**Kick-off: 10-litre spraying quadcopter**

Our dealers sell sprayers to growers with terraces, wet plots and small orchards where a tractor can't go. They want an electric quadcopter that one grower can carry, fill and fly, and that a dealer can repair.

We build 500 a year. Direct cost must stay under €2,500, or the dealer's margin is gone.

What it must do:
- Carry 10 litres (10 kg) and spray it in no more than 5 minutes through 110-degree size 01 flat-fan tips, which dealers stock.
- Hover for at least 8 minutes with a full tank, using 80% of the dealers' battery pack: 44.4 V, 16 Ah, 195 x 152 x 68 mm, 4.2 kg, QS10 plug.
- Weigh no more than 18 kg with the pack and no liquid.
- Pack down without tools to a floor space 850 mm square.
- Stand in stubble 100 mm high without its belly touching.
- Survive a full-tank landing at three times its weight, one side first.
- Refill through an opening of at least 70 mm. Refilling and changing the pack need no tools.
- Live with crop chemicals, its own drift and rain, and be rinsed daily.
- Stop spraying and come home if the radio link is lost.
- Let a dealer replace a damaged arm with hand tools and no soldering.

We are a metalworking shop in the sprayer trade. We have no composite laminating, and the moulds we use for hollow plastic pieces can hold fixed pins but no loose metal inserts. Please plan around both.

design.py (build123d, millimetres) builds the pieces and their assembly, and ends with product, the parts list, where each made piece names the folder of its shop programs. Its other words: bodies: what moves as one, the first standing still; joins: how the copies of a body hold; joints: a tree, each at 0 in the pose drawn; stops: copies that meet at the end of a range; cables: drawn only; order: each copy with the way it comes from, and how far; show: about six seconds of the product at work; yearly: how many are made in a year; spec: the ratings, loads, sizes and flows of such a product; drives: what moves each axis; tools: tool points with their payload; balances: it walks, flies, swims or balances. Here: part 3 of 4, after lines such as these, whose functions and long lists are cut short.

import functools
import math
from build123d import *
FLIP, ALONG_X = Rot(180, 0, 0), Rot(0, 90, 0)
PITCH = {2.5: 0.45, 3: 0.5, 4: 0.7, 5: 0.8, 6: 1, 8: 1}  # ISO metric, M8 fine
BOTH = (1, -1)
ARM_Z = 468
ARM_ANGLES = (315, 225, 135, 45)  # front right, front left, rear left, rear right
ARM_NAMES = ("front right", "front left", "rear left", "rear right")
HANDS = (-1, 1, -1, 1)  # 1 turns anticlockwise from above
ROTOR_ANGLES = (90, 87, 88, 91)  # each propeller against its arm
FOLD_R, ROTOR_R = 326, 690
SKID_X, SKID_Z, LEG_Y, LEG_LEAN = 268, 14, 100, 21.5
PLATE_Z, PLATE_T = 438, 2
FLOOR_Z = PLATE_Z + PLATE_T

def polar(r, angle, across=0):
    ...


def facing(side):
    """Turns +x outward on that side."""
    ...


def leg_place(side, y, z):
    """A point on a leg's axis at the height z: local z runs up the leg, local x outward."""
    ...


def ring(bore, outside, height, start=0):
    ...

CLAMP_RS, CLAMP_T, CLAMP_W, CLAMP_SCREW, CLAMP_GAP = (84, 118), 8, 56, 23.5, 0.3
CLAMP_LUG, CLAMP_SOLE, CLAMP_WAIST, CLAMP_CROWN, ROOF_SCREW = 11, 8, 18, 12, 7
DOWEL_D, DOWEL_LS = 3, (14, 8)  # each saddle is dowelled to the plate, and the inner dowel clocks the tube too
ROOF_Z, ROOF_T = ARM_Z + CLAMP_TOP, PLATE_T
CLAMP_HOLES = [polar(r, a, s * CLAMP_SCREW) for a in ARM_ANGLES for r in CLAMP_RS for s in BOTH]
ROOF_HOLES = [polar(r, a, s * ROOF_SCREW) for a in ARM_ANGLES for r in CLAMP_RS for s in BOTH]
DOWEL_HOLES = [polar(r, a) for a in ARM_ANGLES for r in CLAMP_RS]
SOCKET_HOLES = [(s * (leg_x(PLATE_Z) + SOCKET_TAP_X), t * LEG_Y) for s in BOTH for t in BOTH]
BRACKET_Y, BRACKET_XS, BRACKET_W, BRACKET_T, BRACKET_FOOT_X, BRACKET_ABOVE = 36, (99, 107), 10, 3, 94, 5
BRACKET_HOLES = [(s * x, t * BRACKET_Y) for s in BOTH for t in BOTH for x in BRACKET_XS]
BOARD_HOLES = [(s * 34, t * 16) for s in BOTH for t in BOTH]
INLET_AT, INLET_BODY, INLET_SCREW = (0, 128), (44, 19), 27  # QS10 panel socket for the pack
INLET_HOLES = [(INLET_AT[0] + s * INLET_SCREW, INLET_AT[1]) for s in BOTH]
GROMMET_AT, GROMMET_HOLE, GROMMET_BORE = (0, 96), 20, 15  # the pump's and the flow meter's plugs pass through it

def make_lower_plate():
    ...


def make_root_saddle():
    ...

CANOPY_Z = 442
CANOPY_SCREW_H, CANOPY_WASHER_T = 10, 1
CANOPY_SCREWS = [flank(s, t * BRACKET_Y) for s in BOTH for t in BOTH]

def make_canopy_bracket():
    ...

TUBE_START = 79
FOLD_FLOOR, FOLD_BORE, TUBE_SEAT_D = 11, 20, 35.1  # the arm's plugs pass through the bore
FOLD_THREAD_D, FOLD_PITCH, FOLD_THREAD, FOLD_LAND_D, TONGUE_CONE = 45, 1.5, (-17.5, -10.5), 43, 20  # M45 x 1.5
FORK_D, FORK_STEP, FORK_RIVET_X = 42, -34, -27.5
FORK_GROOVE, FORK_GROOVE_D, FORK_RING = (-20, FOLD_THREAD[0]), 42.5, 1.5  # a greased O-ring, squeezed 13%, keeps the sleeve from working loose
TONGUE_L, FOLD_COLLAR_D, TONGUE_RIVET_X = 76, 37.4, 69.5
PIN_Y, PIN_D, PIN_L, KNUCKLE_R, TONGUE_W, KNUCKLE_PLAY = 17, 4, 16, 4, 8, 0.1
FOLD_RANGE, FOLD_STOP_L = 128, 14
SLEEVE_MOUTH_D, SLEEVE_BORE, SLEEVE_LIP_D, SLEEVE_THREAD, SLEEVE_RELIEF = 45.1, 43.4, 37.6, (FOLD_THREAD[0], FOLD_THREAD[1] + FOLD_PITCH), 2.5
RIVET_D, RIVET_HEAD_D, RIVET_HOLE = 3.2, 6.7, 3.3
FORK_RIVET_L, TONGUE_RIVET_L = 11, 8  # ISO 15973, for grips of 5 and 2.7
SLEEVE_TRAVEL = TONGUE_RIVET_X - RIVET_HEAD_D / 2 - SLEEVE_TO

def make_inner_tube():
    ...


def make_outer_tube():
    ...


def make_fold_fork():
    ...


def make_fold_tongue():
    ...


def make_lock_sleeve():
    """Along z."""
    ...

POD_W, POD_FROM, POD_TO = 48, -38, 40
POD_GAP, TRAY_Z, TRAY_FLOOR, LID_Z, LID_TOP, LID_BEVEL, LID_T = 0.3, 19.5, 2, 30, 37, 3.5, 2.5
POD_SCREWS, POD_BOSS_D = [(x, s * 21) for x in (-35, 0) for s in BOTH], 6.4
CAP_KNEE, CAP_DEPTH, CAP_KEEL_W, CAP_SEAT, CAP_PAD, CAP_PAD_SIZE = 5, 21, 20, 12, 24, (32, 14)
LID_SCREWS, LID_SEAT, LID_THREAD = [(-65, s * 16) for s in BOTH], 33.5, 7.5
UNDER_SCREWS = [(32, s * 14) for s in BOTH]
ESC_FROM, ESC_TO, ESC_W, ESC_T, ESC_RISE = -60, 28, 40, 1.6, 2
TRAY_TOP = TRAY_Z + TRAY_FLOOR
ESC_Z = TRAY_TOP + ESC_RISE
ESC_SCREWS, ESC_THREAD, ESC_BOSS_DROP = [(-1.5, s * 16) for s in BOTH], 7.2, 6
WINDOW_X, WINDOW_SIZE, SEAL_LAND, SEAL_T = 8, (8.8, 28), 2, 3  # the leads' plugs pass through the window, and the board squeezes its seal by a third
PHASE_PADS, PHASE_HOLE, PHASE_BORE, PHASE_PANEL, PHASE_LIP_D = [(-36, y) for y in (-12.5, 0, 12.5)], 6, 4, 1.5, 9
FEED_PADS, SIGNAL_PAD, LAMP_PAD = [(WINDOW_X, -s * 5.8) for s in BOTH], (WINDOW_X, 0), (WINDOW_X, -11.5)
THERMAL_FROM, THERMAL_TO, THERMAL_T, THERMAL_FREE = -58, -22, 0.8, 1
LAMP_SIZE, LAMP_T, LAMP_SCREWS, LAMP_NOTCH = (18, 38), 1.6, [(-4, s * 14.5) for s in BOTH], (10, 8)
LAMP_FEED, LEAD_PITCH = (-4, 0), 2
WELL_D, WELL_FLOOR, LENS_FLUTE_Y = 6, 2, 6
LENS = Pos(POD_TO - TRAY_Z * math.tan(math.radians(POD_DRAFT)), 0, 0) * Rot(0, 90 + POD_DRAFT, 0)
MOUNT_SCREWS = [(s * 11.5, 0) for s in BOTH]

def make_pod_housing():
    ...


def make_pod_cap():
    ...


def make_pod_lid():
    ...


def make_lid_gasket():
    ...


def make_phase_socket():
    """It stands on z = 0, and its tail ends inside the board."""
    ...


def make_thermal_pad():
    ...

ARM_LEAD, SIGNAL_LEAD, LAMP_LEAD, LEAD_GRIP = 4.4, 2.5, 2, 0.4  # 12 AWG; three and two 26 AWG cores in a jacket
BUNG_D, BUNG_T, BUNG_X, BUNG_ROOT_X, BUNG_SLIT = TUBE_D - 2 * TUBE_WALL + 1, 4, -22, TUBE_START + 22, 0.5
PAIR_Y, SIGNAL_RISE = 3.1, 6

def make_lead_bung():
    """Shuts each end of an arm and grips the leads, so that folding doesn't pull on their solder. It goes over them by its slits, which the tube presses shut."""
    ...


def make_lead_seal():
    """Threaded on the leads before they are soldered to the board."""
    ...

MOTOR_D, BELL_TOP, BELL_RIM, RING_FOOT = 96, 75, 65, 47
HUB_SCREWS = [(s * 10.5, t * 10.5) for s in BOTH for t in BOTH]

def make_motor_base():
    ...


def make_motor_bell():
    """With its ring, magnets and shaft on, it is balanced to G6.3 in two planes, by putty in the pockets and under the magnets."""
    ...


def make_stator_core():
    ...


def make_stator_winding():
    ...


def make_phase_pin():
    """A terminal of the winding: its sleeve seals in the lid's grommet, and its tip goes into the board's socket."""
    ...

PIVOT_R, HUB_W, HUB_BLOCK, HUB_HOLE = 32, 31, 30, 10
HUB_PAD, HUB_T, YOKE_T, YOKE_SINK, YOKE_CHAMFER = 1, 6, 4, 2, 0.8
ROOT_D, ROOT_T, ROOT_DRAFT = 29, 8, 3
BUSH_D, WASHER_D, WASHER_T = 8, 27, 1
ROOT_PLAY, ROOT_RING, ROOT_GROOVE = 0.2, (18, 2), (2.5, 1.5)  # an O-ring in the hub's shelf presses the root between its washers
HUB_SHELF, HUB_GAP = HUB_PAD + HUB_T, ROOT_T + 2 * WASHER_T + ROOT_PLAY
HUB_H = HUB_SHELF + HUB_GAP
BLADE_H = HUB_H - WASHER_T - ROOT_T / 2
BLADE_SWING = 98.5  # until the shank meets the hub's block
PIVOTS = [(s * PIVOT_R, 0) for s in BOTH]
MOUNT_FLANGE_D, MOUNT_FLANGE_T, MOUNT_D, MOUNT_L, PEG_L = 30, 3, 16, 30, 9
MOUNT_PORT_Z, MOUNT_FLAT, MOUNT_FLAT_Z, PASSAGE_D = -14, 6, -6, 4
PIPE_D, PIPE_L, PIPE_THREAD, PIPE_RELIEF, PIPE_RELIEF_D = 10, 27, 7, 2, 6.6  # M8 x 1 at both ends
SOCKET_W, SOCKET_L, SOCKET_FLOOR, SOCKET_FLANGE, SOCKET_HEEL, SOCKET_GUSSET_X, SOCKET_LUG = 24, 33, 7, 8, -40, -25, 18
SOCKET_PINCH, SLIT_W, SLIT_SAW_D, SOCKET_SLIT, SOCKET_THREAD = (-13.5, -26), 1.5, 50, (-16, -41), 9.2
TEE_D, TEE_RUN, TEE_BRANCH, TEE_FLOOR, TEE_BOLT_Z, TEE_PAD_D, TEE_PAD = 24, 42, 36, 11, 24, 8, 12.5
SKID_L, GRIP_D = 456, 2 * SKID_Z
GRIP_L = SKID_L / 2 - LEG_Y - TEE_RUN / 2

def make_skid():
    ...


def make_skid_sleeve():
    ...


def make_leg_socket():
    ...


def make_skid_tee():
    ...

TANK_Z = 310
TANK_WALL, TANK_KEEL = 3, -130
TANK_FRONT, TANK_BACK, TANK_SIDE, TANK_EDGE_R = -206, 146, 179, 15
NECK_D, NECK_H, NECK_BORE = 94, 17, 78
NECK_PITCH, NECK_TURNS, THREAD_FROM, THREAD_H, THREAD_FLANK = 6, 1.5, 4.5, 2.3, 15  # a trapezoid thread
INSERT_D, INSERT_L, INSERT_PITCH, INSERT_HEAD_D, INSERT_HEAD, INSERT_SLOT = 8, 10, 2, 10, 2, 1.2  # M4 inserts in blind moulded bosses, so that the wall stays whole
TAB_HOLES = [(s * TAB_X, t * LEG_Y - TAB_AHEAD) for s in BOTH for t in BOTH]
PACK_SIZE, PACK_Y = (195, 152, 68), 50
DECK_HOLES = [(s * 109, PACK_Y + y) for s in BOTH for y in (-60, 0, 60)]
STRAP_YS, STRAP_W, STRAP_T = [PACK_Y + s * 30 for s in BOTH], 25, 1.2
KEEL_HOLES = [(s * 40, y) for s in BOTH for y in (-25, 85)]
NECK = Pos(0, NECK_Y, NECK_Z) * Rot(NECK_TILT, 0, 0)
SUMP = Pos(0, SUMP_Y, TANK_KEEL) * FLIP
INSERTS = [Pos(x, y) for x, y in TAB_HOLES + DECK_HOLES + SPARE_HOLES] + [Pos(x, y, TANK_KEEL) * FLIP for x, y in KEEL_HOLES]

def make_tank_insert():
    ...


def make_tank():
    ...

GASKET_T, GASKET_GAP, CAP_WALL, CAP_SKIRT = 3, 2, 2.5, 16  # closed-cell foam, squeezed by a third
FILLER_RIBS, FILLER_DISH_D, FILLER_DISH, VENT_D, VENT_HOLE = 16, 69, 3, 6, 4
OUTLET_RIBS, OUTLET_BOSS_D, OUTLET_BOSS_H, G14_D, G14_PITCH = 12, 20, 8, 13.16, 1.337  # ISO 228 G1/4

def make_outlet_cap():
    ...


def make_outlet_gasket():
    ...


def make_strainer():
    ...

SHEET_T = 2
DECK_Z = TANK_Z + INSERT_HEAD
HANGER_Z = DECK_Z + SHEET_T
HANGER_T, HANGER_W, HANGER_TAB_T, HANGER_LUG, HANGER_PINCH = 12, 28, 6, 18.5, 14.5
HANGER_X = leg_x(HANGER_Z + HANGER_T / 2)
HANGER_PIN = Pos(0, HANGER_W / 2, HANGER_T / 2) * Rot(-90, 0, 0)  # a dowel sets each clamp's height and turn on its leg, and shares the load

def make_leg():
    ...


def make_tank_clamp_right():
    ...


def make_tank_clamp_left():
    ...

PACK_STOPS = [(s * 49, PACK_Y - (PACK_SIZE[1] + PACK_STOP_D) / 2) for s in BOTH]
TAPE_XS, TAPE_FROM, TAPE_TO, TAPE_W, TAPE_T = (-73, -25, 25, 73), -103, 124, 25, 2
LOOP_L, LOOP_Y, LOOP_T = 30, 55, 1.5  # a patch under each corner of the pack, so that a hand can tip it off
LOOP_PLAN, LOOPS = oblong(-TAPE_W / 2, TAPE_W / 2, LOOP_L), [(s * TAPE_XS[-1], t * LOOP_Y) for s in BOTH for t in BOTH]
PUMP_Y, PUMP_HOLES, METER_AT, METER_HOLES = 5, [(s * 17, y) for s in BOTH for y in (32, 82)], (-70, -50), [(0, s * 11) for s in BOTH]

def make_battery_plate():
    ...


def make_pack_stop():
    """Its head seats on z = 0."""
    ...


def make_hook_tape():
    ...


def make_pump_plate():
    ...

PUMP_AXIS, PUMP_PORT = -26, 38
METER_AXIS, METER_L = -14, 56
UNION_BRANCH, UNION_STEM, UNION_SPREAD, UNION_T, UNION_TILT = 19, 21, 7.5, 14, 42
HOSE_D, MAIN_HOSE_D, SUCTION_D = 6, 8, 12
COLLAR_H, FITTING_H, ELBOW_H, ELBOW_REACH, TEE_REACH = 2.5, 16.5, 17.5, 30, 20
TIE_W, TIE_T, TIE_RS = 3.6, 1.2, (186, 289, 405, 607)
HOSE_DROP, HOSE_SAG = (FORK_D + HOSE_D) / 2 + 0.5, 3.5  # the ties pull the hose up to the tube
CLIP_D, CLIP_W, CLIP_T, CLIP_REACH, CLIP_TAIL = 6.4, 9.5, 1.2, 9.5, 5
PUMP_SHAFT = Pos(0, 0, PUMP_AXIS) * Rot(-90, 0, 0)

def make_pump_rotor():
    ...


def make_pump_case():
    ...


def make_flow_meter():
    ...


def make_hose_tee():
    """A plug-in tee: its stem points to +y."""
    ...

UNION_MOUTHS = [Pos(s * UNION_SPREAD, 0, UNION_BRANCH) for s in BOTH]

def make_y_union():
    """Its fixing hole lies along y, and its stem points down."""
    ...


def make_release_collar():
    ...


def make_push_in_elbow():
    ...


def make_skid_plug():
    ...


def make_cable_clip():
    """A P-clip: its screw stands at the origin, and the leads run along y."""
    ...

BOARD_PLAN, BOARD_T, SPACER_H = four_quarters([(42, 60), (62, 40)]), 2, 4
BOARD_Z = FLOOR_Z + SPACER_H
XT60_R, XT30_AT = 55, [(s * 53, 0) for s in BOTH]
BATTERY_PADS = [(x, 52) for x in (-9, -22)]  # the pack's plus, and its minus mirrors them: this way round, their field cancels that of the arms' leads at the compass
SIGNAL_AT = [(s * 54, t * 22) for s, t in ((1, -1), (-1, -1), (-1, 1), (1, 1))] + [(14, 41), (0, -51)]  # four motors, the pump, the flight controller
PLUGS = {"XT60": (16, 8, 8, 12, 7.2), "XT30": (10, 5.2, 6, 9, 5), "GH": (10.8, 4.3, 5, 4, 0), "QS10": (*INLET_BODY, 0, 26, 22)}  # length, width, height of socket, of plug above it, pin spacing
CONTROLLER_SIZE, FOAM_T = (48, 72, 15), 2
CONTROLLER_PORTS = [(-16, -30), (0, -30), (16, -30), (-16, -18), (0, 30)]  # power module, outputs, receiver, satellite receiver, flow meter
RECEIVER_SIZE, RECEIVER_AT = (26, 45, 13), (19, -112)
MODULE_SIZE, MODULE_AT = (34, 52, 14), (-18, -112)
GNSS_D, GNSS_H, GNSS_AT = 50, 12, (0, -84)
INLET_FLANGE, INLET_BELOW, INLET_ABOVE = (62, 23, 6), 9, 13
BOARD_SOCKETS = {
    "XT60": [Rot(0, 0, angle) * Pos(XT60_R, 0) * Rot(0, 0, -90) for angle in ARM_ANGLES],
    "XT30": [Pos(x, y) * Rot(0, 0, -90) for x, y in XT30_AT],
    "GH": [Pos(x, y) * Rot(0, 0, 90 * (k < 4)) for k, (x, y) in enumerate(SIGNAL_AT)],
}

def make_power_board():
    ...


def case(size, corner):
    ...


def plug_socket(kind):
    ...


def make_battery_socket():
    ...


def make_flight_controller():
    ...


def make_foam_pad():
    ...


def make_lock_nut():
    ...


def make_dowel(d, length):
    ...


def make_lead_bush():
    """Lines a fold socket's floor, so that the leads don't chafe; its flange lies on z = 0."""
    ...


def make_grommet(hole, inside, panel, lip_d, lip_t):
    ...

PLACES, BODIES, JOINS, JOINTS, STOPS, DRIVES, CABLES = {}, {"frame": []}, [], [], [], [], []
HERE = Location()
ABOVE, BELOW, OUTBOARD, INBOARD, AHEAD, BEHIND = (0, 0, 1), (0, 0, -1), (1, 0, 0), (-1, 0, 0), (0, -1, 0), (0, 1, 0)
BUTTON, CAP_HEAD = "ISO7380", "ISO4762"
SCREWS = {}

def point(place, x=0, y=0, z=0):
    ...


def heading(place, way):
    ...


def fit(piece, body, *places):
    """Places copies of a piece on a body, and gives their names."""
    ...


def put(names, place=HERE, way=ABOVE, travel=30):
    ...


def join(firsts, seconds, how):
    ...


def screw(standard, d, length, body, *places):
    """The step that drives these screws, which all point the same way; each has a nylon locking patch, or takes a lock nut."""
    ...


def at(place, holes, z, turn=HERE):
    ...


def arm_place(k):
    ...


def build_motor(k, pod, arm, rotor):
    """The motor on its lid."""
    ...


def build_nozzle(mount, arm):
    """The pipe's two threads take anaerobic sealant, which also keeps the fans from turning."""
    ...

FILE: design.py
def build_arm(k):
    """The groups that end in one whole arm."""
    name, root = ARM_NAMES[k], arm_place(k)
    arm, rotor, lock, folding = f"{name} arm", f"{name} rotor", f"{name} sleeve", f"{name} fold"
    fold, pod = root * Pos(FOLD_R, 0, 0), root * Pos(ROTOR_R, 0, 0)
    mount, board = pod * Pos(0, 0, -CAP_PAD), pod * Pos(0, 0, ESC_Z)
    inner, fork = fit("Inner tube", "frame", root * Pos(TUBE_START, 0, 0)), fit("Fold fork", "frame", fold)
    outer, tongue = fit("Outer tube", arm, fold * Pos(FOLD_FLOOR, 0, 0)), fit("Fold tongue", arm, fold)
    pin, sleeve = fit("Fold pin", "frame", fold * Pos(0, PIN_Y, -PIN_L / 2)), fit("Lock sleeve", lock, fold * ALONG_X)
    housing, cap, pad = fit("Pod housing", arm, pod), fit("Pod cap", arm, pod), fit("Thermal pad", arm, board * Pos(0, 0, -THERMAL_T))
    gasket, seal = fit("Lid gasket", arm, pod * Pos(0, 0, LID_Z)), fit("Lead seal", arm, pod * Pos(WINDOW_X, 0, (TRAY_TOP + ESC_Z - SEAL_T) / 2))
    controller, sockets = fit("Speed controller", arm, board), fit("Phase socket", arm, *at(board, PHASE_PADS, ESC_T))
    bushes = [fit("Lead bush", body, fold * facing(way) * Pos(FOLD_FLOOR, 0, 0) * ALONG_X) for body, way in (("frame", -1), (arm, 1))]
    join(bushes[0], fork, "snap")
    join(bushes[1], tongue, "snap")
    bungs = fit("Lead bung", "frame", root * Pos(BUNG_ROOT_X, 0, 0) * FLIP * ALONG_X), fit("Lead bung", arm, pod * Pos(BUNG_X, 0, 0) * ALONG_X)
    join(bungs[0], inner, "press")
    join(bungs[1], outer, "press")
    join(inner, fork, "glue")
    join(outer, tongue, "glue")
    join(pin, fork, "glue")  # retaining compound
    join(gasket, housing, "glue")  # self-adhesive
    join(sockets, controller, "solder")
    join(pad, housing, "glue")  # its face is tacky, and the board presses it down
    join(housing + cap, outer, "clamp")
    JOINTS.append({"name": folding, "type": "hinge", "on": "frame", "moves": arm, "at": point(fold, y=PIN_Y), "axis": [0, 0, 1], "range": [0, FOLD_RANGE], "after": {lock: SLEEVE_OPEN}})
    # The sleeve leaves the fork's thread after 7 mm and slides the rest of the way, captive on the arm
    JOINTS.append({"name": lock, "type": "screw", "on": arm, "moves": lock, "at": point(fold), "axis": heading(fold, OUTBOARD), "pitch": FOLD_PITCH, "range": [0, SLEEVE_OPEN], "comes_out": True})
    STOPS.extend({"joint": folding, "at": end, "between": tongue + fork} for end in (0, FOLD_RANGE))
    lens = pod * LENS
    return build_motor(k, pod, arm, rotor) + [
        {"group": f"controller {k + 1}", "steps": [{"put": controller}, put(sockets), put(seal, way=BELOW)]},  # its leads are soldered on and varnished here, and their plugs go down through the window
        {"group": f"pod {k + 1}", "steps": [
            {"put": housing}, put(pad), put(gasket), put([f"@controller {k + 1}"]), screw(BUTTON, 2.5, 8, arm, *at(board, ESC_SCREWS, ESC_T)),
            put([f"@motor {k + 1}"]), screw(CAP_HEAD, 3, 10, arm, *at(pod, LID_SCREWS, LID_SEAT)), screw(CAP_HEAD, 3, 16, arm, *at(pod, UNDER_SCREWS, TRAY_Z, FLIP))]},
        {"group": f"pod cap {k + 1}", "steps": [{"put": cap}, put(fit("Nozzle mount", arm, mount), way=BELOW), screw(BUTTON, 3, 8, arm, *at(mount, MOUNT_SCREWS, -MOUNT_FLANGE_T, FLIP))]},
        {"group": f"arm {k + 1}", "steps": [
            {"put": fork}, put(bushes[0], root, INBOARD, 60), put(inner, root, INBOARD, 50), put(fit("Fork rivet", "frame", fold * Pos(FORK_RIVET_X, 0, FORK_D / 2)), travel=12),
            put(fit("Sleeve ring", "frame", fold * Pos(sum(FORK_GROOVE) / 2, 0, 0) * ALONG_X), root, OUTBOARD, 40),
            put(tongue, root, OUTBOARD), put(pin), put(bushes[1], root, OUTBOARD, 80), put(sleeve, root, OUTBOARD, 100), put(outer, root, OUTBOARD, 70),
            put(fit("Tongue rivet", arm, fold * Pos(TONGUE_RIVET_X, 0, FOLD_COLLAR_D / 2)), travel=12),
            put(bungs[0], root, INBOARD), put(bungs[1], root, OUTBOARD),  # after the pod's leads are drawn through the arm
            put([f"@pod {k + 1}"]), put([f"@pod cap {k + 1}"], way=BELOW), screw(CAP_HEAD, 3, 20, arm, *at(pod, POD_SCREWS, -CAP_SEAT, FLIP)),
            put(fit("Lamp board", arm, lens), lens), put(fit("Lamp lens", arm, lens), lens), screw(BUTTON, 2.5, 8, arm, *at(lens, LAMP_SCREWS, LAMP_T + WELL_FLOOR)),
            *build_nozzle(mount, arm)]},
    ]


def build_propeller(k):
    name = ARM_NAMES[k]
    rotor, seat = f"{name} rotor", arm_place(k) * Pos(ROTOR_R, 0, BELL_TOP)
    place = seat * Rot(0, 0, ROTOR_ANGLES[k])
    hub, bushes = fit("Propeller hub", rotor, place), fit("Pivot bush", rotor, *at(place, PIVOTS, 0))
    join(bushes, hub, "press")
    steps = [{"put": hub}, put(bushes, way=BELOW), put(fit("Root ring", rotor, *at(place, PIVOTS, HUB_SHELF + (ROOT_PLAY - ROOT_GROOVE[1]) / 2)))]
    for side, letter in zip(BOTH, "AB"):
        body, pivot = f"{name} blade {letter}", place * facing(side) * Pos(PIVOT_R, 0, BLADE_H)
        blade = fit("Blade anticlockwise" if HANDS[k] > 0 else "Blade clockwise", body, pivot)
        under, over = (fit("Pivot washer", rotor, pivot * Pos(0, 0, z)) for z in (-ROOT_T / 2 - WASHER_T, ROOT_T / 2))
        JOINTS.append({"name": body, "type": "hinge", "on": rotor, "moves": body, "at": point(pivot), "axis": [0, 0, side], "range": [-BLADE_SWING, BLADE_SWING], "holds_by": under + blade})
        STOPS.extend({"joint": body, "at": s * BLADE_SWING, "between": blade + hub} for s in BOTH)
        steps += [put(under), put(blade), put(over)]
    steps += [put(fit("Hub plate", rotor, place * Pos(0, 0, HUB_H))), screw(BUTTON, 5, 12, rotor, *at(place, PIVOTS, HUB_H + YOKE_T))]
    return [{"group": f"propeller {k + 1}", "steps": steps}, put([f"@propeller {k + 1}"]), screw(CAP_HEAD, 3, 25, rotor, *at(place, HUB_SCREWS, HUB_H + YOKE_T - YOKE_SINK))]


def pinch(place, x, z, width):
    """The screw across a slit, driven from the place's -y."""
    return place * Pos(x, -width / 2, z) * Rot(90, 0, 0)


def build_gear(side):
    """One skid with its two legs, pushed up into their sockets."""
    name, lean = f"gear {'right' if side > 0 else 'left'}", leg_place(side, 0, SKID_Z)
    skid = fit("Skid", "frame", lean * Pos(0, -SKID_L / 2, 0) * Rot(0, 0, 90) * Rot(90, 0, 0))
    steps, after = [{"put": skid}], []
    for end in BOTH:
        foot = lean * Pos(0, end * LEG_Y, 0)
        tee, leg = fit("Skid tee", "frame", foot), fit("Leg", "frame", foot * Pos(0, 0, TEE_FLOOR) * Rot(0, 0, 90) * Rot(0, -90, 0))
        outward = lean * Rot(0, 0, 90 * end)
        sleeve = fit("Skid sleeve", "frame", outward * Pos(SKID_L / 2 - GRIP_L, 0, 0))
        plug = fit("Skid plug", "frame", outward * Pos(SKID_L / 2, 0, 0) * ALONG_X)
        hanger = Pos(side * HANGER_X, side * end * LEG_Y, HANGER_Z)
        clamp = fit("Tank clamp right" if side > 0 else "Tank clamp left", "frame", hanger)
        top = leg_place(side, side * end * LEG_Y, PLATE_Z)
        dowel = fit("Short dowel", "frame", hanger * HANGER_PIN * FLIP)
        join(dowel, clamp, "press")
        join(sleeve + plug, skid, "press")
        join(clamp + [SOCKETS[side, side * end]], leg, "clamp")
        steps += [put(tee, outward, OUTBOARD, SKID_L / 2), put(sleeve, outward, OUTBOARD, GRIP_L + 5), put(plug, outward, OUTBOARD), put(leg, lean, ABOVE)]
        for bolt in (foot * ALONG_X, foot * Pos(0, 0, TEE_BOLT_Z) * Rot(-90 * side, 0, 0)):
            nut = bolt * FLIP * Pos(0, 0, TEE_PAD)
            steps += [screw(BUTTON, 3, 30, "frame", bolt * Pos(0, 0, TEE_PAD)), put(fit("Lock nut", "frame", nut), nut, ABOVE, 8)]
        steps += [put(clamp, lean, ABOVE, 150), put(dowel, way=BEHIND, travel=10), screw(CAP_HEAD, 3, 20, "frame", pinch(hanger, side * HANGER_PINCH, HANGER_T / 2, HANGER_W))]
        after.append(screw(CAP_HEAD, 3, 20, "frame", pinch(top, *SOCKET_PINCH, SOCKET_W)))
    return [{"group": name, "steps": steps}, put([f"@{name}"], lean, BELOW, 40), *after]


TANK = Pos(0, 0, TANK_Z)
FILLER, OUTLET = TANK * NECK * Pos(0, 0, NECK_H + GASKET_GAP), TANK * SUMP * Pos(0, 0, NECK_H + GASKET_GAP)
PUMP_PLATE_Z = TANK_Z + TANK_KEEL - INSERT_HEAD - SHEET_T
PUMP, METER, ELBOW = Pos(0, PUMP_Y, PUMP_PLATE_Z), Pos(*METER_AT, PUMP_PLATE_Z), OUTLET * Pos(0, 0, OUTLET_BOSS_H)
HOSE_TEE = METER * Pos(0, -METER_L / 2 - 12, METER_AXIS)
CLIP_AT = max(DECK_HOLES)
CLIP = Pos(*CLIP_AT, DECK_Z + SHEET_T)
UNIONS = {side: Pos(side * (HANGER_X + HANGER_PINCH), -LEG_Y + (HANGER_W + UNION_T) / 2, HANGER_Z + HANGER_T / 2) * Rot(0, -side * UNION_TILT, 0) for side in BOTH}


def screwed_on(names, body, cap):
    JOINTS.append({"name": body, "type": "screw", "on": "frame", "moves": body, "at": point(cap), "axis": heading(cap, ABOVE), "pitch": NECK_PITCH, "range": [0, 360 * CAP_SKIRT / NECK_PITCH], "comes_out": True})
    return {**put(names, cap, travel=CAP_SKIRT + 2), "lead": NECK_PITCH, "at": point(cap)}


def build_tank():
    tank, clip = fit("Tank", "frame", TANK), fit("Cable clip", "frame", CLIP)
    inserts, keel = fit("Tank insert", "frame", *(TANK * place for place in INSERTS)), -len(KEEL_HOLES)
    deck, plate = fit("Battery plate", "frame", Pos(0, 0, DECK_Z)), fit("Pump plate", "frame", Pos(0, 0, PUMP_PLATE_Z))
    tapes = fit("Hook tape", "frame", *(Pos(x, (TAPE_FROM + TAPE_TO) / 2, DECK_Z + SHEET_T) for x in TAPE_XS))
    stops = fit("Pack stop", "frame", *at(HERE, PACK_STOPS, DECK_Z + SHEET_T))
    pump = fit("Pump case", "frame", PUMP) + fit("Pump rotor", "pump shaft", PUMP * PUMP_SHAFT)
    meter, tee = fit("Flow meter", "frame", METER), fit("Hose tee", "frame", HOSE_TEE)
    strainer = fit("Strainer", "frame", OUTLET)
    join(strainer, tank, "press")
    join(stops, deck, "snap")
    join(tapes, deck, "glue")
    join(tee, meter, "press")  # a push-in collet holds its stem
    JOINTS.append({"name": "pump shaft", "type": "hinge", "on": "frame", "moves": "pump shaft", "at": point(PUMP * PUMP_SHAFT), "axis": [0, 1, 0]})
    DRIVES.append({"joint": "pump shaft", "by": pump, "rated": 0.2, "peak": 0.4, "speed": PUMP_RPM * 6, "brake": False})
    cap, gasket = fit("Outlet cap", "outlet cap", OUTLET), fit("Outlet gasket", "outlet cap", OUTLET * Pos(0, 0, -GASKET_T))
    join(gasket, cap, "press")  # a liner, a push fit in the cap's crown
    steps = [
        {"group": "outlet", "steps": [{"put": cap}, put(gasket), put(fit("Push-in elbow", "outlet cap", ELBOW), way=BELOW)]},
        {"group": "pump set", "steps": [
            {"put": plate}, put(pump, way=BELOW), put(meter, way=BELOW), put(tee, way=AHEAD),
            screw(BUTTON, 3, 8, "frame", *at(PUMP, PUMP_HOLES, SHEET_T), *at(METER, METER_HOLES, SHEET_T))]},
        {"group": "deck", "steps": [{"put": deck}, put(stops, travel=6), put(tapes)]},
        {"group": "tank", "steps": [
            {"put": tank}, put(inserts[:keel]), put(inserts[keel:], way=BELOW),
            put(strainer, way=BELOW), screwed_on(["@outlet"], "outlet cap", OUTLET),  # it turns only with the suction hose pulled out
            put(["@pump set"], way=BELOW), screw(BUTTON, 4, 10, "frame", *at(HERE, KEEL_HOLES, PUMP_PLATE_Z, FLIP)),
            put(["@deck"]), put(clip), screw(BUTTON, 4, 10, "frame", CLIP * Pos(0, 0, 2 * CLIP_T), *at(HERE, [hole for hole in DECK_HOLES if hole != CLIP_AT], DECK_Z + SHEET_T))]},
        put(["@tank"], way=BELOW, travel=320), screw(BUTTON, 4, 16, "frame", *at(HERE, TAB_HOLES, HANGER_Z + HANGER_TAB_T)),
    ]
    for union in UNIONS.values():
        body, collars = fit("Y union", "frame", union), fit("Release collar", "frame", *(union * mouth for mouth in UNION_MOUTHS))
        steps += [put(body + collars, way=BEHIND), screw(CAP_HEAD, 3, 20, "frame", union * Pos(0, UNION_T / 2, 0) * Rot(-90, 0, 0))]
    return steps


def build_filler():
    cap, gasket = fit("Filler cap", "filler cap", FILLER), fit("Filler gasket", "filler cap", FILLER * Pos(0, 0, -GASKET_T))
    vent = fit("Vent valve", "filler cap", FILLER * Pos(0, 0, CAP_WALL - FILLER_DISH))
    join(gasket, cap, "press")  # a liner, a push fit in the cap's crown
    join(vent, cap, "snap")
    return [{"group": "filler", "steps": [{"put": cap}, put(gasket, FILLER, BELOW), put(vent, FILLER, travel=12)]}, screwed_on(["@filler"], "filler cap", FILLER)]


BOARD_TOP = BOARD_Z + BOARD_T
CONTROLLER = Pos(0, 0, BOARD_TOP + FOAM_T)
RECEIVER, MODULE, GNSS = Pos(*RECEIVER_AT, FLOOR_Z), Pos(*MODULE_AT, FLOOR_Z), Pos(*GNSS_AT, ROOF_Z + ROOF_T)
SEATS = {kind: [Pos(0, 0, BOARD_TOP) * place for place in places] for kind, places in BOARD_SOCKETS.items()}
MOUTHS = {kind: [place * Pos(0, 0, PLUGS[kind][2]) for place in places] for kind, places in SEATS.items()}
PORTS = at(CONTROLLER, CONTROLLER_PORTS, CONTROLLER_SIZE[2])
PACK_MOUTH = Pos(*INLET_AT, FLOOR_Z - INLET_BELOW) * FLIP
PACK = Pos(0, PACK_Y, DECK_Z + SHEET_T + TAPE_T + LOOP_T)
SOCKETS = {}

def build_centre():
    """The lower plate with all that stands on it."""
    plate = fit("Lower plate", "frame", Pos(0, 0, PLATE_Z))
    saddles = fit("Root saddle", "frame", *(arm_place(k) * Pos(r, 0, 0) for k in range(4) for r in CLAMP_RS))
    dowels = [fit(piece, "frame", Pos(x, y, PLATE_Z))[0] for piece, (x, y) in zip(["Root dowel", "Short dowel"] * 4, DOWEL_HOLES)]
    JOINS.extend([dowel, saddle, "press"] for dowel, saddle in zip(dowels, saddles))
    tops = {(s, t): leg_place(s, t * LEG_Y, PLATE_Z) for s in BOTH for t in BOTH}
    SOCKETS.update(zip(tops, fit("Leg socket", "frame", *tops.values())))
    shared = [(x, y) for x, y in CLAMP_HOLES if abs(y) > LEG_Y - 1]
    board, foam = fit("Power board", "frame", Pos(0, 0, BOARD_Z)), fit("Foam pad", "frame", Pos(0, 0, BOARD_TOP))
    controller, cases = fit("Flight controller", "frame", CONTROLLER), fit("Receiver", "frame", RECEIVER) + fit("Power module", "frame", MODULE)
    sockets = [name for kind, places in SEATS.items() for name in fit(f"{kind} socket", "frame", *places)]
    grommet = fit("Plate grommet", "frame", Pos(*GROMMET_AT, FLOOR_Z))
    join(sockets, board, "solder")
    join(board + controller, foam, "glue")  # adhesive on both faces
    join(cases, plate, "glue")  # double-sided tape
    join(grommet, plate, "snap")
    return [
        {"put": plate}, put(saddles), put(dowels, way=BELOW), screw(BUTTON, 4, 10, "frame", *at(HERE, [hole for hole in CLAMP_HOLES if hole not in shared], PLATE_Z, FLIP)),
        put(list(SOCKETS.values()), way=BELOW), screw(BUTTON, 4, 10, "frame", *at(HERE, SOCKET_HOLES, FLOOR_Z)), screw(CAP_HEAD, 4, 20, "frame", *at(HERE, shared, PLATE_Z - SOCKET_FLANGE, FLIP)),
        put(fit("Canopy bracket", "frame", *(facing(s) * Pos(0, t * BRACKET_Y, FLOOR_Z) for s in BOTH for t in BOTH))), screw(BUTTON, 3, 6, "frame", *at(HERE, BRACKET_HOLES, PLATE_Z, FLIP)),
        put(fit("Battery socket", "frame", Pos(*INLET_AT, FLOOR_Z))), screw(BUTTON, 3, 8, "frame", *at(HERE, INLET_HOLES, PLATE_Z, FLIP)),
        put(grommet, travel=10), put(fit("Board spacer", "frame", *at(HERE, BOARD_HOLES, FLOOR_Z))),
        {"group": "power board", "steps": [{"put": board}, put(sockets)]}, put(["@power board"]),
        screw(CAP_HEAD, 3, 14, "frame", *at(HERE, BOARD_HOLES, BOARD_TOP)), put(fit("Lock nut", "frame", *at(HERE, BOARD_HOLES, PLATE_Z, FLIP)), way=BELOW, travel=12),
        put(foam), put(controller), put(cases),
    ]


def close_centre():
    """The arms go into their saddles; then plugs, upper plate and canopy."""
    steps = [put([f"@arm {k + 1}"], travel=60) for k in range(4)]
    caps = fit("Root cap", "frame", *(arm_place(k) * Pos(r, 0, 0) for k in range(4) for r in CLAMP_RS))
    for k, cap in enumerate(caps):
        join([cap, f"Root saddle-{k + 1}"], [f"Inner tube-{k // 2 + 1}"], "clamp")
    steps += [put(caps), screw(CAP_HEAD, 4, 20, "frame", *at(HERE, CLAMP_HOLES, ARM_Z + CLAMP_LUG))]
    for kind, mouths in MOUTHS.items():
        plugs = fit(f"{kind} plug", "frame", *mouths)
        JOINS.extend([plug, f"{kind} socket-{k + 1}", "press"] for k, plug in enumerate(plugs))  # plugged in, and pulled by hand
        steps.append(put(plugs, travel=10))
    plugs, roof, gnss = fit("GH plug", "frame", *PORTS), fit("Upper plate", "frame", Pos(0, 0, ROOF_Z)), fit("Satellite receiver", "frame", GNSS)
    join(plugs, ["Flight controller-1"], "press")  # plugged in and latched
    join(gnss, roof, "glue")  # double-sided tape
    canopy = Pos(0, 0, CANOPY_Z)
    return steps + [
        put(plugs, travel=10), put(roof), screw(BUTTON, 4, 8, "frame", *at(HERE, ROOF_HOLES, ROOF_Z + ROOF_T)), put(gnss), put(fit("Canopy", "frame", canopy), travel=90),
        *(put(fit("Canopy washer", "frame", canopy * place), place, travel=5) for place in CANOPY_SCREWS),
        *(screw(BUTTON, 3, 6, "frame", canopy * place * Pos(0, 0, CANOPY_WASHER_T)) for place in CANOPY_SCREWS),
    ]


def finish():
    """Hose ties, the pack, its straps and its plug."""
    ties = []
    for k in range(4):
        for r, piece, under in list(zip(TIE_RS, ("Cable tie", "Collar tie", "Cable tie", "Cable tie"), ("Inner tube", "Fold fork", "Outer tube", "Outer tube")))[k > 1:]:
            ties += fit(piece, f"{ARM_NAMES[k]} arm" if r > FOLD_R else "frame", arm_place(k) * Pos(r, 0, 0))
            join(ties[-1:], [f"{under}-{k + 1}"], "tie")
    pack, straps = fit("Battery", "frame", PACK), fit("Battery strap", "frame", *(Pos(0, y, DECK_Z) for y in STRAP_YS))
    loops, plug = fit("Loop tape", "frame", *at(PACK, LOOPS, -LOOP_T)), fit("Battery plug", "frame", PACK_MOUTH)
    join(loops, pack, "glue")  # self-adhesive; they lock into the hook tapes, and keep the pack from sliding
    join(plug, ["Battery socket-1"], "press")  # plugged in, and pulled by hand
    join(straps, pack, "tie")  # buckled, and shut by hook and loop
    return [
        {"put": ties, "in_place": "tied"}, {"group": "pack", "steps": [{"put": pack}, put(loops, way=BELOW)]}, {"put": ["@pack"], "path": [[0, 0, 6], [0, 200, 0]]},
        {"put": straps, "in_place": "threaded"}, {"put": plug, "path": [[0, 0, -8], [0, 60, 0]]},
    ]


ROTOR_RPM, PUMP_RPM = 4200, 3000
SLEEVE_OPEN = round(360 * SLEEVE_TRAVEL / FOLD_PITCH)
ORDER = build_centre() + build_gear(1) + build_gear(-1) + build_tank() + [step for k in range(4) for step in build_arm(k)] + close_centre()
ORDER += [step for k in range(4) for step in build_propeller(k)] + build_filler() + finish()

PACK_LEAD, MAIN_LEAD, TWIN_LEAD = 8.5, 6.5, 3.5  # 6 AWG, 8 AWG, 2 x 20 AWG
POLES, SLEEVED, HOSE = {1: "red rubber", -1: "black rubber"}, "black rubber", "#e4e0d4 plastic"
SLACK_R, SLACK_PITCH = 10, 120  # in each tube the leads lie coiled side by side, with the 38 mm that the fold draws out and half as much again


def via(body, place, *stations):
    """Points of a cable's way in a place's frame: x, y, z and the way that it runs there."""
    return [[body, point(place, x, y, z), heading(place, way)] for x, y, z, way in stations]


def cable(d, finish, *parts):
    CABLES.append({"d": d, "finish": finish, "through": [station for part in parts for station in part]})


def from_plug(kind, mouth, pin=0):
    return via("frame", mouth, (pin * PLUGS[kind][4] / 2, 0, PLUGS[kind][3], ABOVE))


def into_plug(kind, mouth, pin=0):
    return via("frame", mouth, (pin * PLUGS[kind][4] / 2, 0, PLUGS[kind][3], BELOW))


def wire_arm(k):
    root, arm, side = arm_place(k), f"{ARM_NAMES[k]} arm", 1 if ARM_ANGLES[k] in (315, 135) else -1
    pod = root * Pos(ROTOR_R, 0, 0)

    def through_fold(inward, aside):
        """A lead's place in the bundle, which is laced, so that the pair's magnetic fields cancel."""
        def coil(body, start, angle, quarters):
            turns = [(start + n * SLACK_PITCH / 4, angle + 90 * n) for n in range(quarters + 1)]
            return via(body, root, *((x, *polar(SLACK_R - inward, a, aside), (SLACK_PITCH, *polar(2 * math.pi * (SLACK_R - inward), a + 90, 2 * math.pi * aside))) for x, a in turns))

        return (coil("frame", TUBE_START + 49, 90, 5) + via("frame", root, (FOLD_R - FOLD_FLOOR, *polar(1.5 - inward, 180, aside), OUTBOARD))
                + via(arm, root, (FOLD_R + FOLD_FLOOR, *polar(1.5 - inward, 180, aside), OUTBOARD)) + coil(arm, FOLD_R + 42, 180, 9))

    for pole, (x, y) in zip(BOTH, FEED_PADS):
        cable(ARM_LEAD, POLES[pole], from_plug("XT60", MOUTHS["XT60"][k], -pole), via("frame", root, (XT60_R + 14.5, pole * PAIR_Y, 12, OUTBOARD), *((r, pole * PAIR_Y, 0, OUTBOARD) for r in (BUNG_ROOT_X - 1, BUNG_ROOT_X + BUNG_T + 1))),
              through_fold(0, -pole * (ARM_LEAD + 0.2) / 2), via(arm, pod, (BUNG_X - 2, -pole * PAIR_Y, 0, OUTBOARD), (BUNG_X + BUNG_T + 1, -pole * PAIR_Y, 0, OUTBOARD), (x - 15, y, 0, OUTBOARD), (x, y, 15, ABOVE), (x, y, ESC_Z, ABOVE)))
    cable(SIGNAL_LEAD, SLEEVED, from_plug("GH", MOUTHS["GH"][k]), via("frame", root, (64, side * 17, -2, (1, -side, 0.3)), (TUBE_START + 3, side * 8, -3, (1, -0.4 * side, -0.2))),
          via("frame", root, (BUNG_ROOT_X - 1, 0, -SIGNAL_RISE, OUTBOARD), (BUNG_ROOT_X + BUNG_T + 1, 0, -SIGNAL_RISE, OUTBOARD)), through_fold(3.6, 0),
          via(arm, pod, (BUNG_X - 2, 0, SIGNAL_RISE, OUTBOARD), (SIGNAL_PAD[0] - 9, 0, SIGNAL_RISE, OUTBOARD), (*SIGNAL_PAD, 15, ABOVE), (*SIGNAL_PAD, ESC_Z, ABOVE)))
    cable(LAMP_LEAD, SLEEVED, via(arm, pod, (*LAMP_PAD, ESC_Z, BELOW), (*LAMP_PAD, 12, BELOW), (LAMP_PAD[0] + 8, LAMP_PAD[1] + 2, 4, (1, 0.5, 0)), (POD_TO - 8, 0, 4, OUTBOARD)), via(arm, pod * LENS, (*LAMP_FEED, 0, ABOVE)))


def hose_arm(k):
    """From a Y union, under the arm and past its fold pin, to the nozzle."""
    root, arm, side, front = arm_place(k), f"{ARM_NAMES[k]} arm", 1 if k in (0, 3) else -1, k < 2
    mirrored = lambda *stations: via("frame", HERE, *((side * x, y, z, (side * u, v, w)) for x, y, z, (u, v, w) in stations))
    mouth = UNIONS[side] * UNION_MOUTHS[(side > 0) != front]
    start = via("frame", mouth, (0, 0, -12, ABOVE), (0, 0, 5, ABOVE))
    if front:
        start += mirrored((137, -81, 372, (-0.3, -0.15, 1)), (126, -108, 426, (-0.05, -0.7, 0.7))) + via("frame", root, (TIE_RS[0], 0, -HOSE_DROP, OUTBOARD))
    else:
        start += mirrored((119, -50, 366, (-0.3, 1, 0.9)), (74, 40, 404, (-0.45, 1, 0.05)), (62, 104, 408, (0.3, 1, 0.2)), (112, 138, 428, (1, 0.5, 0.3))) + via("frame", root, (TIE_RS[1] - 45, 0, -HOSE_DROP - 4, (1, 0, 0.1)))
    port = root * Pos(ROTOR_R - MOUNT_FLAT, 0, MOUNT_PORT_Z - CAP_PAD)
    cable(HOSE_D, HOSE, start, via("frame", root, (TIE_RS[1], 0, -HOSE_DROP, OUTBOARD), (TIE_RS[1] + 18, 0, -HOSE_DROP - HOSE_SAG, OUTBOARD)),
          via(arm, root, (TIE_RS[2] - 24, 0, -HOSE_DROP - HOSE_SAG, OUTBOARD), (TIE_RS[2], 0, -HOSE_DROP, OUTBOARD), (TIE_RS[3], 0, -HOSE_DROP, OUTBOARD)),
          via(arm, port, (-FITTING_H - 8, 0, 0, OUTBOARD), (-2, 0, 0, OUTBOARD)))


def hose_pump():
    cable(SUCTION_D, HOSE, via("frame", ELBOW, (ELBOW_REACH - 22, 0, ELBOW_H, OUTBOARD), (ELBOW_REACH + 6, 0, ELBOW_H, OUTBOARD)),
          via("frame", PUMP, (PUMP_PORT + 39, -40, PUMP_AXIS - 7, (0, 1, 0.25)), (PUMP_PORT, 0, PUMP_AXIS, INBOARD), (PUMP_PORT - 12, 0, PUMP_AXIS, INBOARD)))
    cable(MAIN_HOSE_D, HOSE, via("frame", PUMP, (12 - PUMP_PORT, 0, PUMP_AXIS, INBOARD), (-PUMP_PORT, 0, PUMP_AXIS, INBOARD)), via("frame", METER, (0, METER_L / 2, METER_AXIS, AHEAD), (0, METER_L / 2 - 14, METER_AXIS, AHEAD)))
    ways = {1: [(0, -112, 162, OUTBOARD), (110, -104, 170, (1, 0.15, 0.25)), (195, -86, 208, (1, 0.1, 0.9)), (212, -80, 250, (-0.1, 0, 1))],
            -1: [(-140, -88, 185, (-1, 0.1, 0.9)), (-190, -80, 262, (0, 0, 1))]}
    for side, way in ways.items():
        cable(MAIN_HOSE_D, HOSE, via("frame", HOSE_TEE * facing(side), (TEE_REACH - 14, 0, 0, OUTBOARD), (TEE_REACH + 2, 0, 0, OUTBOARD)), via("frame", HERE, *way),
              via("frame", UNIONS[side], (0, 0, -UNION_STEM - 2, ABOVE), (0, 0, 11 - UNION_STEM, ABOVE)))


def down_to_pump(u, v):
    """Through the grommet, round the pack's corner so that the pack slides out, through the clip and down the tank's back; u, v: a lead's place in the bundle."""
    x, y, z = point(CLIP, CLIP_REACH, 0, CLIP_D / 2 + CLIP_T)
    middle = [(*GROMMET_AT, FLOOR_Z + 6, BELOW), (*GROMMET_AT, PLATE_Z - 3, BELOW), (18, 88, 420, (1, -0.4, 0)), (80, 77, 418, (1, 0, -0.15)), (110, 76, 385, (0.15, 0, -1)), (114, 79, 345, (0.1, 0.25, -1)),
              (x, y - CLIP_W / 2, z, BEHIND), (x, y + CLIP_W, z, BEHIND), (116, 137, 317, (-0.2, 1, -0.35)), (108, TANK_BACK + 5, 292, (-0.25, 0.05, -1)), (85, TANK_BACK + 5, 232, (-0.5, 0, -1)), (40, 146, 185, (-0.7, -0.3, -0.6))]
    across, before, stations = Vector(OUTBOARD), Vector(BELOW), []
    for *place, way in middle:
        along = Vector(way).normalized()
        across, before = across - (before + along) * (across.dot(along) / (1 + before.dot(along))), along  # turns with the bundle, without twist
        stations.append((*(Vector(place) + across * u + across.cross(along) * v), way))
    return via("frame", HERE, *stations)


def wire_centre():
    for pole in BOTH:
        pin, y = -pole * PLUGS["QS10"][4] / 2, INLET_AT[1]
        cable(PACK_LEAD, POLES[pole], via("frame", PACK, (pin, PACK_SIZE[1] / 2, 10, BEHIND), (pin, PACK_SIZE[1] / 2 + 26, 36, ABOVE)), via("frame", PACK_MOUTH, (pin, 0, PLUGS["QS10"][3], BELOW)))
        for lane, (px, py) in zip((-1, 1), BATTERY_PADS):
            x = pin - pole * lane * (MAIN_LEAD + 0.1) / 2
            cable(MAIN_LEAD, POLES[pole], via("frame", HERE, (x, y, FLOOR_Z + INLET_ABOVE, ABOVE), (x, (y + py) / 2, FLOOR_Z + 42, AHEAD), (pole * px, py, BOARD_TOP + 6, BELOW), (pole * px, py, BOARD_TOP, BELOW)))
    module, outputs, receiver, satellite, meter = PORTS
    high = CONTROLLER.position.Z + CONTROLLER_SIZE[2] + 13
    cable(SIGNAL_LEAD, SLEEVED, from_plug("GH", module), via("frame", HERE, (-16, -42, high, AHEAD)), via("frame", MODULE, (4, MODULE_SIZE[1] / 2, 7, AHEAD)))
    cable(SIGNAL_LEAD, SLEEVED, from_plug("GH", outputs), via("frame", HERE, (0, -40.5, high + 1, AHEAD), (*SIGNAL_AT[5], high - 10, BELOW)), into_plug("GH", MOUTHS["GH"][5]))
    cable(SIGNAL_LEAD, SLEEVED, from_plug("GH", receiver), via("frame", HERE, (16, -42, high, AHEAD)), via("frame", RECEIVER, (0, RECEIVER_SIZE[1] / 2, 7, AHEAD)))
    cable(SIGNAL_LEAD, SLEEVED, from_plug("GH", satellite), via("frame", GNSS, (0, GNSS_D / 2 + 14, 5, AHEAD), (0, GNSS_D / 2, 5, AHEAD)))
    cable(TWIN_LEAD, SLEEVED, from_plug("XT30", MOUTHS["XT30"][1]), via("frame", HERE, (-42, -9, high, (1, -1, 0)), (-26, -45, high - 2, (0, -1, -0.3))), via("frame", MODULE, (-6, MODULE_SIZE[1] / 2, 7, AHEAD)))
    pump_back = lambda x: via("frame", PUMP, (x, 105, PUMP_AXIS + 14, AHEAD))
    cable(TWIN_LEAD, SLEEVED, from_plug("XT30", MOUTHS["XT30"][0]), via("frame", HERE, (42, 9, high + 2, (-1, 1, 0)), (3, 40, high + 10, BEHIND), (0, 76, high, (0, 1, -0.7))), down_to_pump(0, 1.4), pump_back(0))
    cable(SIGNAL_LEAD, SLEEVED, from_plug("GH", MOUTHS["GH"][4]), via("frame", HERE, (9, 45, high - 4, (-1, 1, 0.6)), (1.6, 74, high - 6, (0, 1, -0.6))), down_to_pump(1.3, -1.4), pump_back(6))
    cable(SIGNAL_LEAD, SLEEVED, from_plug("GH", meter), via("frame", HERE, (-1.6, 42, high + 1, BEHIND), (-1.6, 74, high - 6, (0, 1, -0.6))), down_to_pump(-1.3, -1.4),
          via("frame", HERE, (-25, 130, 172, (-1, -0.4, 0)), (-58, 80, 171, (-0.1, -1, 0))), via("frame", METER, (8, 16, -4, AHEAD)))


for k in range(4):
    wire_arm(k)
    hose_arm(k)
hose_pump()
wire_centre()

HOVER_THRUST = 63  # newtons a rotor, with a full tank
BLACK, GREY, WHITE = "#1c1c1f anodised aluminium", "#b9bcc2 paint", "#ececf0 plastic"
ALUMINIUM = "aluminium 6061-T6"


def made(folder, material, finish, **more):
    return {"folder": folder, "material": material, "finish": finish, **more}


def bought(name, material, finish, grams, **more):
    return {"bought": name, "material": material, "finish": finish, "grams": grams, **more}


def thread(male, d, start, end, pitch=None):
    return {"male": male, "d": d, "pitch": pitch or PITCH[d], "from": list(start), "to": list(end)}


def taps(d, holes, top, depth):
    return [thread(False, d, (x, y, top), (x, y, top - depth)) for x, y in holes]


STATOR, PUMP_NAME = "wound stator 8515, 36 slots, 110 rpm/V, 44 V 2400 W, resin dipped, with three sleeved 3.5 mm bullet pins", "diaphragm pump with brushless motor 48 V 60 W, 5 L/min, 3.5 bar, with its controller"
NOZZLE, UNION = "twin flat-fan nozzle head 110-01 with anti-drip valve, M8 x 1", "push-in Y union, 8 mm to two 6 mm tubes, 10 bar"
BLADE = "folding propeller blade 31 x 9.5 inch, carbon composite, bushed 8 mm eye, 4500 rpm, sold in pairs balanced to G6.3"
TIE = "cable tie 3.6 x 200, nylon, 180 N"
PIECES = {
    "Lower plate": made("lower_plate", "aluminium 7075-T6", BLACK),
    "Upper plate": made("upper_plate", "aluminium 7075-T6", BLACK),
    "Root saddle": made("root_saddle", ALUMINIUM, BLACK),
    "Root cap": made("root_cap", ALUMINIUM, BLACK),
    "Canopy": made("canopy", "ASA", WHITE),
    "Canopy bracket": made("canopy_bracket", "aluminium 5052-H32", BLACK),
    "Inner tube": made("inner_tube", ALUMINIUM, BLACK),
    "Outer tube": made("outer_tube", ALUMINIUM, BLACK),
    "Fold fork": made("fold_fork", "aluminium 7075-T6", BLACK, threads=[thread(True, FOLD_THREAD_D, *((x, 0, 0) for x in FOLD_THREAD), FOLD_PITCH)]),
    "Fold tongue": made("fold_tongue", "aluminium 7075-T6", BLACK),
    "Lock sleeve": made("lock_sleeve", "aluminium 7075-T6", BLACK, threads=[thread(False, FOLD_THREAD_D, *((0, 0, z) for z in SLEEVE_THREAD), FOLD_PITCH)]),
    "Pod housing": made("pod_housing", "aluminium A380", GREY),
    "Pod cap": made("pod_cap", "aluminium A380", GREY),
    "Pod lid": made("pod_lid", "aluminium A380", GREY),
    "Lamp lens": made("lamp_lens", "PC", "#a9a6a0 plastic"),
    "Lamp board": made("lamp_board", "FR4", "white plastic"),
    "Speed controller": made("speed_controller", "FR4", "green plastic"),
    "Power board": made("power_board", "FR4", "black plastic"),
    "Thermal pad": made("thermal_pad", "silicone", "grey rubber"),  # ceramic-filled gap filler, 3 W/m K
    "Lid gasket": made("lid_gasket", "foam", "light grey foam"),  # closed-cell EPDM
    "Lead seal": made("lead_seal", "foam", "black foam"),  # closed-cell EPDM
    "Lead bung": made("lead_bung", "rubber EPDM", "black rubber"),
    "Motor base": made("motor_base", ALUMINIUM, BLACK),
    "Motor bell": made("motor_bell", ALUMINIUM, "aluminium"),
    "Motor shaft": made("motor_shaft", "stainless steel 420", "stainless steel"),
    "Bearing spacer": made("bearing_spacer", ALUMINIUM, "aluminium"),
    "Rotor ring": made("rotor_ring", "mild steel S235", "blackened steel"),
    "Propeller hub": made("propeller_hub", ALUMINIUM, BLACK),
    "Hub plate": made("hub_plate", ALUMINIUM, BLACK),
    "Pivot bush": made("pivot_bush", "stainless steel 303", "stainless steel"),
    "Nozzle mount": made("nozzle_mount", ALUMINIUM, BLACK),
    "Nozzle pipe": made("nozzle_pipe", ALUMINIUM, "aluminium", threads=[thread(True, 8, (0, 0, PIPE_RELIEF), (0, 0, PIPE_THREAD)), thread(True, 8, (0, 0, -PIPE_L - PIPE_RELIEF), (0, 0, -PIPE_L - PIPE_THREAD))]),
    "Leg socket": made("leg_socket", ALUMINIUM, BLACK),
    "Leg": made("leg", ALUMINIUM, BLACK),
    "Skid": made("skid", ALUMINIUM, BLACK),
    "Skid tee": made("skid_tee", "PA6-GF30", "black plastic"),
    "Skid sleeve": made("skid_sleeve", "rubber EPDM", "black rubber"),
    "Tank clamp right": made("tank_clamp_right", ALUMINIUM, BLACK),
    "Tank clamp left": made("tank_clamp_left", ALUMINIUM, BLACK),
    "Tank": made("tank", "HDPE", WHITE),
    "Filler cap": made("filler_cap", "PP", WHITE),
    "Outlet cap": made("outlet_cap", "PP", "black plastic"),
    "Filler gasket": made("filler_gasket", "foam", "black foam"),  # closed-cell polyethylene
    "Outlet gasket": made("outlet_gasket", "foam", "black foam"),  # closed-cell polyethylene
    "Battery plate": made("battery_plate", "aluminium 5052-H32", "#ececf0 paint"),
    "Pump plate": made("pump_plate", "aluminium 5052-H32", BLACK),
    "Hook tape": made("hook_tape", "fabric", "black fabric"),
    "Loop tape": made("loop_tape", "fabric", "black fabric"),
    "Foam pad": made("foam_pad", "foam", "grey foam"),
    "Blade anticlockwise": bought(f"{BLADE}, anticlockwise", "carbon fibre composite", "#34343c plastic", 62),
    "Blade clockwise": bought(f"{BLADE}, clockwise", "carbon fibre composite", "#34343c plastic", 62),
    "Stator core": bought(STATOR, "electrical steel", "grey paint", 225),
    "Stator winding": bought(STATOR, "copper", "copper", 125),
    "Phase pin": bought(STATOR, "brass", "black plastic", 1.5),
    "Phase socket": bought("gold-plated 3.5 mm bullet socket, board mount, 80 A", "brass", "gold", 0.8),
    "Breather": bought("snap-in membrane vent plug for a 5 mm hole, IP67", "TPE", "black rubber", 0.4),
    "Magnet set": bought("rotor magnet set N45SH, 42 poles, on its carrier", "neodymium", "nickel", 85),
    "Bearing outer ring": {"bought": "BEARING 6901"},
    "Bearing inner ring": {"bought": "BEARING 6901"},
    "Shim": bought("bearing spacer 12 x 15.5 x 1, steel", "steel", "steel", 0.6),
    "Seat shim": bought("shim ring 20 x 23.8 x 0.2, steel", "steel", "steel", 0.2),
    "Wave washer": bought("wave spring washer for bearing 6901, 23.6 x 19.6 x 0.3, free height 2.3, 40 N", "spring steel", "bright steel", 0.3, flexible=True),
    "End washer": bought("heavy washer DIN 7349 M5, 15 x 2, zinc steel", "mild steel", "zinc steel", 2.4),
    "Canopy washer": bought("rubber washer M3, 3 x 7 x 1", "rubber EPDM", "black rubber", 0.05),
    "Pivot washer": bought("PTFE thrust washer 8.2 x 27 x 1", "PTFE", "black plastic", 1.1),
    "Root dowel": {"bought": f"ISO2338 {DOWEL_D}x{DOWEL_LS[0]}", "material": "stainless steel 303"},
    "Short dowel": {"bought": f"ISO2338 {DOWEL_D}x{DOWEL_LS[1]}", "material": "stainless steel 303"},
    "Fold pin": bought(f"hardened dowel pin {PIN_D} m6 x {PIN_L}, stainless, ISO 8734", "stainless steel 420, hardened", "ground steel", 1.6),
    "Sleeve ring": {"bought": f"ORING {FORK_GROOVE_D}x{FORK_RING}", "material": "rubber NBR"},
    "Root ring": {"bought": f"ORING {ROOT_RING[0]}x{ROOT_RING[1]}", "material": "rubber NBR"},
    "Lead bush": bought(f"nylon snap bush for a {FOLD_BORE} mm hole, 8.5 mm panel", "PA66", "black plastic", 0.8, flexible=True),
    "Fork rivet": bought(f"sealed blind rivet {RIVET_D} x {FORK_RIVET_L}, grip 5 to 6.5", "aluminium", "aluminium", 0.6, set=True),
    "Tongue rivet": bought(f"sealed blind rivet {RIVET_D} x {TONGUE_RIVET_L}, grip 2 to 3.5", "aluminium", "aluminium", 0.5, set=True),
    "Lock nut": {"bought": "ISO10511 M3"},
    "Board spacer": bought(f"aluminium round spacer M3 x {SPACER_H}, plain, outside 6", "aluminium", "aluminium", 0.2),
    "Phase grommet": bought("rubber grommet for a 6 mm hole, 6 x 4, 1.5 mm panel", "rubber", "black rubber", 0.2, flexible=True),
    "Plate grommet": bought("rubber grommet for a 20 mm hole, 20 x 15, 2 mm panel", "rubber", "black rubber", 1.8, flexible=True),
    "Skid plug": bought("ribbed tube end plug for tube dia. 18 x 1-2", "LDPE", "black plastic", 1.5),
    "Tank insert": bought("flanged self-tapping insert for plastics M4, 8 x 10, stainless", "stainless steel 316", "stainless steel", 3.6,
                          threads=[thread(True, INSERT_D, (0, 0, 0), (0, 0, -INSERT_L), -INSERT_PITCH), *taps(4, [(0, 0)], INSERT_HEAD - INSERT_SLOT, INSERT_L)]),
    "Pack stop": bought("push-in rubber bumper 12 x 14, for a 6 mm hole in a 2 mm panel", "rubber EPDM", "black rubber", 2),
    "Vent valve": bought("snap-in duckbill vent valve for a 4 mm hole, opens at 5 mbar", "rubber FKM", "light grey rubber", 0.3),
    "Cable clip": bought("nylon P-clip 6.4 mm, 9.5 wide, M4", "PA66", "black plastic", 0.7),
    "Strainer": bought("push-in tank strainer for a 28 mm outlet, 24 long, 50 mesh", "PP", "blue plastic", 4),
    "Pump case": bought(PUMP_NAME, "PA6-GF30", "black plastic", 300, threads=taps(3, PUMP_HOLES, 0, 8)),
    "Pump rotor": bought(PUMP_NAME, "stainless steel", "steel", 88),
    "Flow meter": bought("turbine flow meter 5 V, 0.3 to 6 L/min, 8 mm push-in", "POM", "black plastic", 35, threads=taps(3, METER_HOLES, 0, 7.5)),
    "Hose tee": bought("push-in tee with plug-in stem, 8 mm tube, 10 bar", "PBT", "black plastic", 12),
    "Y union": bought(UNION, "PBT", "black plastic", 11),
    "Release collar": bought(UNION, "POM", "#1f4fd0 plastic", 0.3),
    "Push-in fitting": bought("push-in pneumatic fitting M6, 6 mm tube, straight, 10 bar", "brass", "nickel", 11, threads=[thread(True, 6, (0, 0, 0), (0, 0, -5))]),
    "Push-in elbow": bought("push-in elbow G1/4, 12 mm tube, swivelling, 10 bar", "PBT", "black plastic", 26, threads=[thread(True, G14_D, (0, 0, 0), (0, 0, -7), G14_PITCH)]),
    "Nozzle body": bought(NOZZLE, "POM", "black plastic", 34, threads=taps(8, [(0, 0)], 0, PIPE_THREAD + 1)),
    "Nozzle tip": bought(NOZZLE, "POM", "#d9bd1c plastic", 4),
    "Cable tie": bought(TIE, "PA66", "black plastic", 1, flexible=True),
    "Collar tie": bought(f"{TIE}, UV stable", "PA66", "black plastic", 1, flexible=True),
    "Battery": bought("lithium polymer pack 12S 44.4 V 16 Ah 25C, with protection board and thermistor", "lithium cells", "#1c1c1f plastic", 4200),
    "Battery strap": bought("hook and loop battery strap 25 x 600 with buckle", "nylon webbing", "black fabric", 14, flexible=True),
    "Flight controller": bought("crop spraying flight controller 5 V, with gyroscopes, accelerometers and barometer; on a lost link or a low pack it hovers, returns and lands; it stops the rotors once landed or tipped over", "aluminium", "dark grey paint", 87),
    "Receiver": bought("radio receiver 2.4 GHz 5 V, which flags a lost link to the flight controller", "ABS", "black plastic", 17),
    "Power module": bought("power module 11 to 60 V in, 5 V 3 A out, fused", "aluminium", "dark grey paint", 40),
    "Satellite receiver": bought("satellite receiver with compass, 5 V, sealed to IP67, with moulded-in lead", "ABS", "black plastic", 35),
    "Battery socket": bought("QS10 panel socket, 180 A continuous, 300 A peak", "PA66", "black plastic", 42, threads=taps(3, [(s * INLET_SCREW, 0) for s in BOTH], INLET_FLANGE[2], INLET_FLANGE[2])),
    "Battery plug": bought("QS10 anti-spark plug, 180 A continuous, 300 A peak", "PA66", "black plastic", 38),
    "XT60 socket": bought("XT60 board socket, 60 A", "PA66", "yellow plastic", 4),
    "XT60 plug": bought("XT60 plug, 60 A", "PA66", "yellow plastic", 4),
    "XT30 socket": bought("XT30 board socket, 15 A", "PA66", "yellow plastic", 1),
    "XT30 plug": bought("XT30 plug, 15 A", "PA66", "yellow plastic", 1),
    "GH socket": bought("JST GH signal socket", "PA66", "white plastic", 0.2),
    "GH plug": bought("JST GH signal plug", "PA66", "white plastic", 0.2),
    **{name: {"bought": f"{standard} M{d}x{length}", "material": "stainless steel 304", "finish": "stainless steel" if d == 5 else "blackened steel"} for name, (standard, d, length) in SCREWS.items()},
}


def each(kind, value):
    return {f"{name} {kind}": value for name in ARM_NAMES}


if __name__ == "__main__":
    lower_plate = make_lower_plate()
    root_saddle = make_root_saddle()
    root_dowel = make_dowel(DOWEL_D, DOWEL_LS[0])
    short_dowel = make_dowel(DOWEL_D, DOWEL_LS[1])
    leg_socket = make_leg_socket()
    power_board = make_power_board()
    foam_pad = make_foam_pad()
    flight_controller = make_flight_controller()
    receiver = case(RECEIVER_SIZE, 3)
    power_module = case(MODULE_SIZE, 3)
    xt60_socket = plug_socket("XT60")
    xt30_socket = plug_socket("XT30")
    gh_socket = plug_socket("GH")
    plate_grommet = make_grommet(GROMMET_HOLE, GROMMET_BORE, PLATE_T, 25, 2)
    canopy_bracket = make_canopy_bracket()
    battery_socket = make_battery_socket()
    board_spacer = ring(3.2, 6, SPACER_H)
    lock_nut = make_lock_nut()
    skid = make_skid()
    skid_tee = make_skid_tee()
    leg = make_leg()
    skid_sleeve = make_skid_sleeve()
    skid_plug = make_skid_plug()
    tank_clamp_right = make_tank_clamp_right()
    tank_clamp_left = make_tank_clamp_left()
    tank = make_tank()
    cable_clip = make_cable_clip()
    tank_insert = make_tank_insert()
    pack_stop = make_pack_stop()
    battery_plate = make_battery_plate()
    pump_plate = make_pump_plate()
    hook_tape = make_hook_tape()
    pump_case = make_pump_case()
    pump_rotor = make_pump_rotor()
    flow_meter = make_flow_meter()
    hose_tee = make_hose_tee()
    strainer = make_strainer()
    outlet_cap = make_outlet_cap()
    outlet_gasket = make_outlet_gasket()
    push_in_elbow = make_push_in_elbow()
    y_union = make_y_union()
    release_collar = make_release_collar()
    inner_tube = make_inner_tube()
    fold_fork = make_fold_fork()
    outer_tube = make_outer_tube()
    fold_tongue = make_fold_tongue()
    fold_pin = make_dowel(PIN_D, PIN_L)
    lock_sleeve = make_lock_sleeve()
    pod_housing = make_pod_housing()
    pod_cap = make_pod_cap()
    thermal_pad = make_thermal_pad()
    lid_gasket = make_lid_gasket()
    lead_seal = make_lead_seal()
    phase_socket = make_phase_socket()
    lead_bush = make_lead_bush()
    lead_bung = make_lead_bung()
    motor_base = make_motor_base()
    pod_lid = make_pod_lid()
    stator_core = make_stator_core()
    stator_winding = make_stator_winding()
    phase_pin = make_phase_pin()
    motor_bell = make_motor_bell()
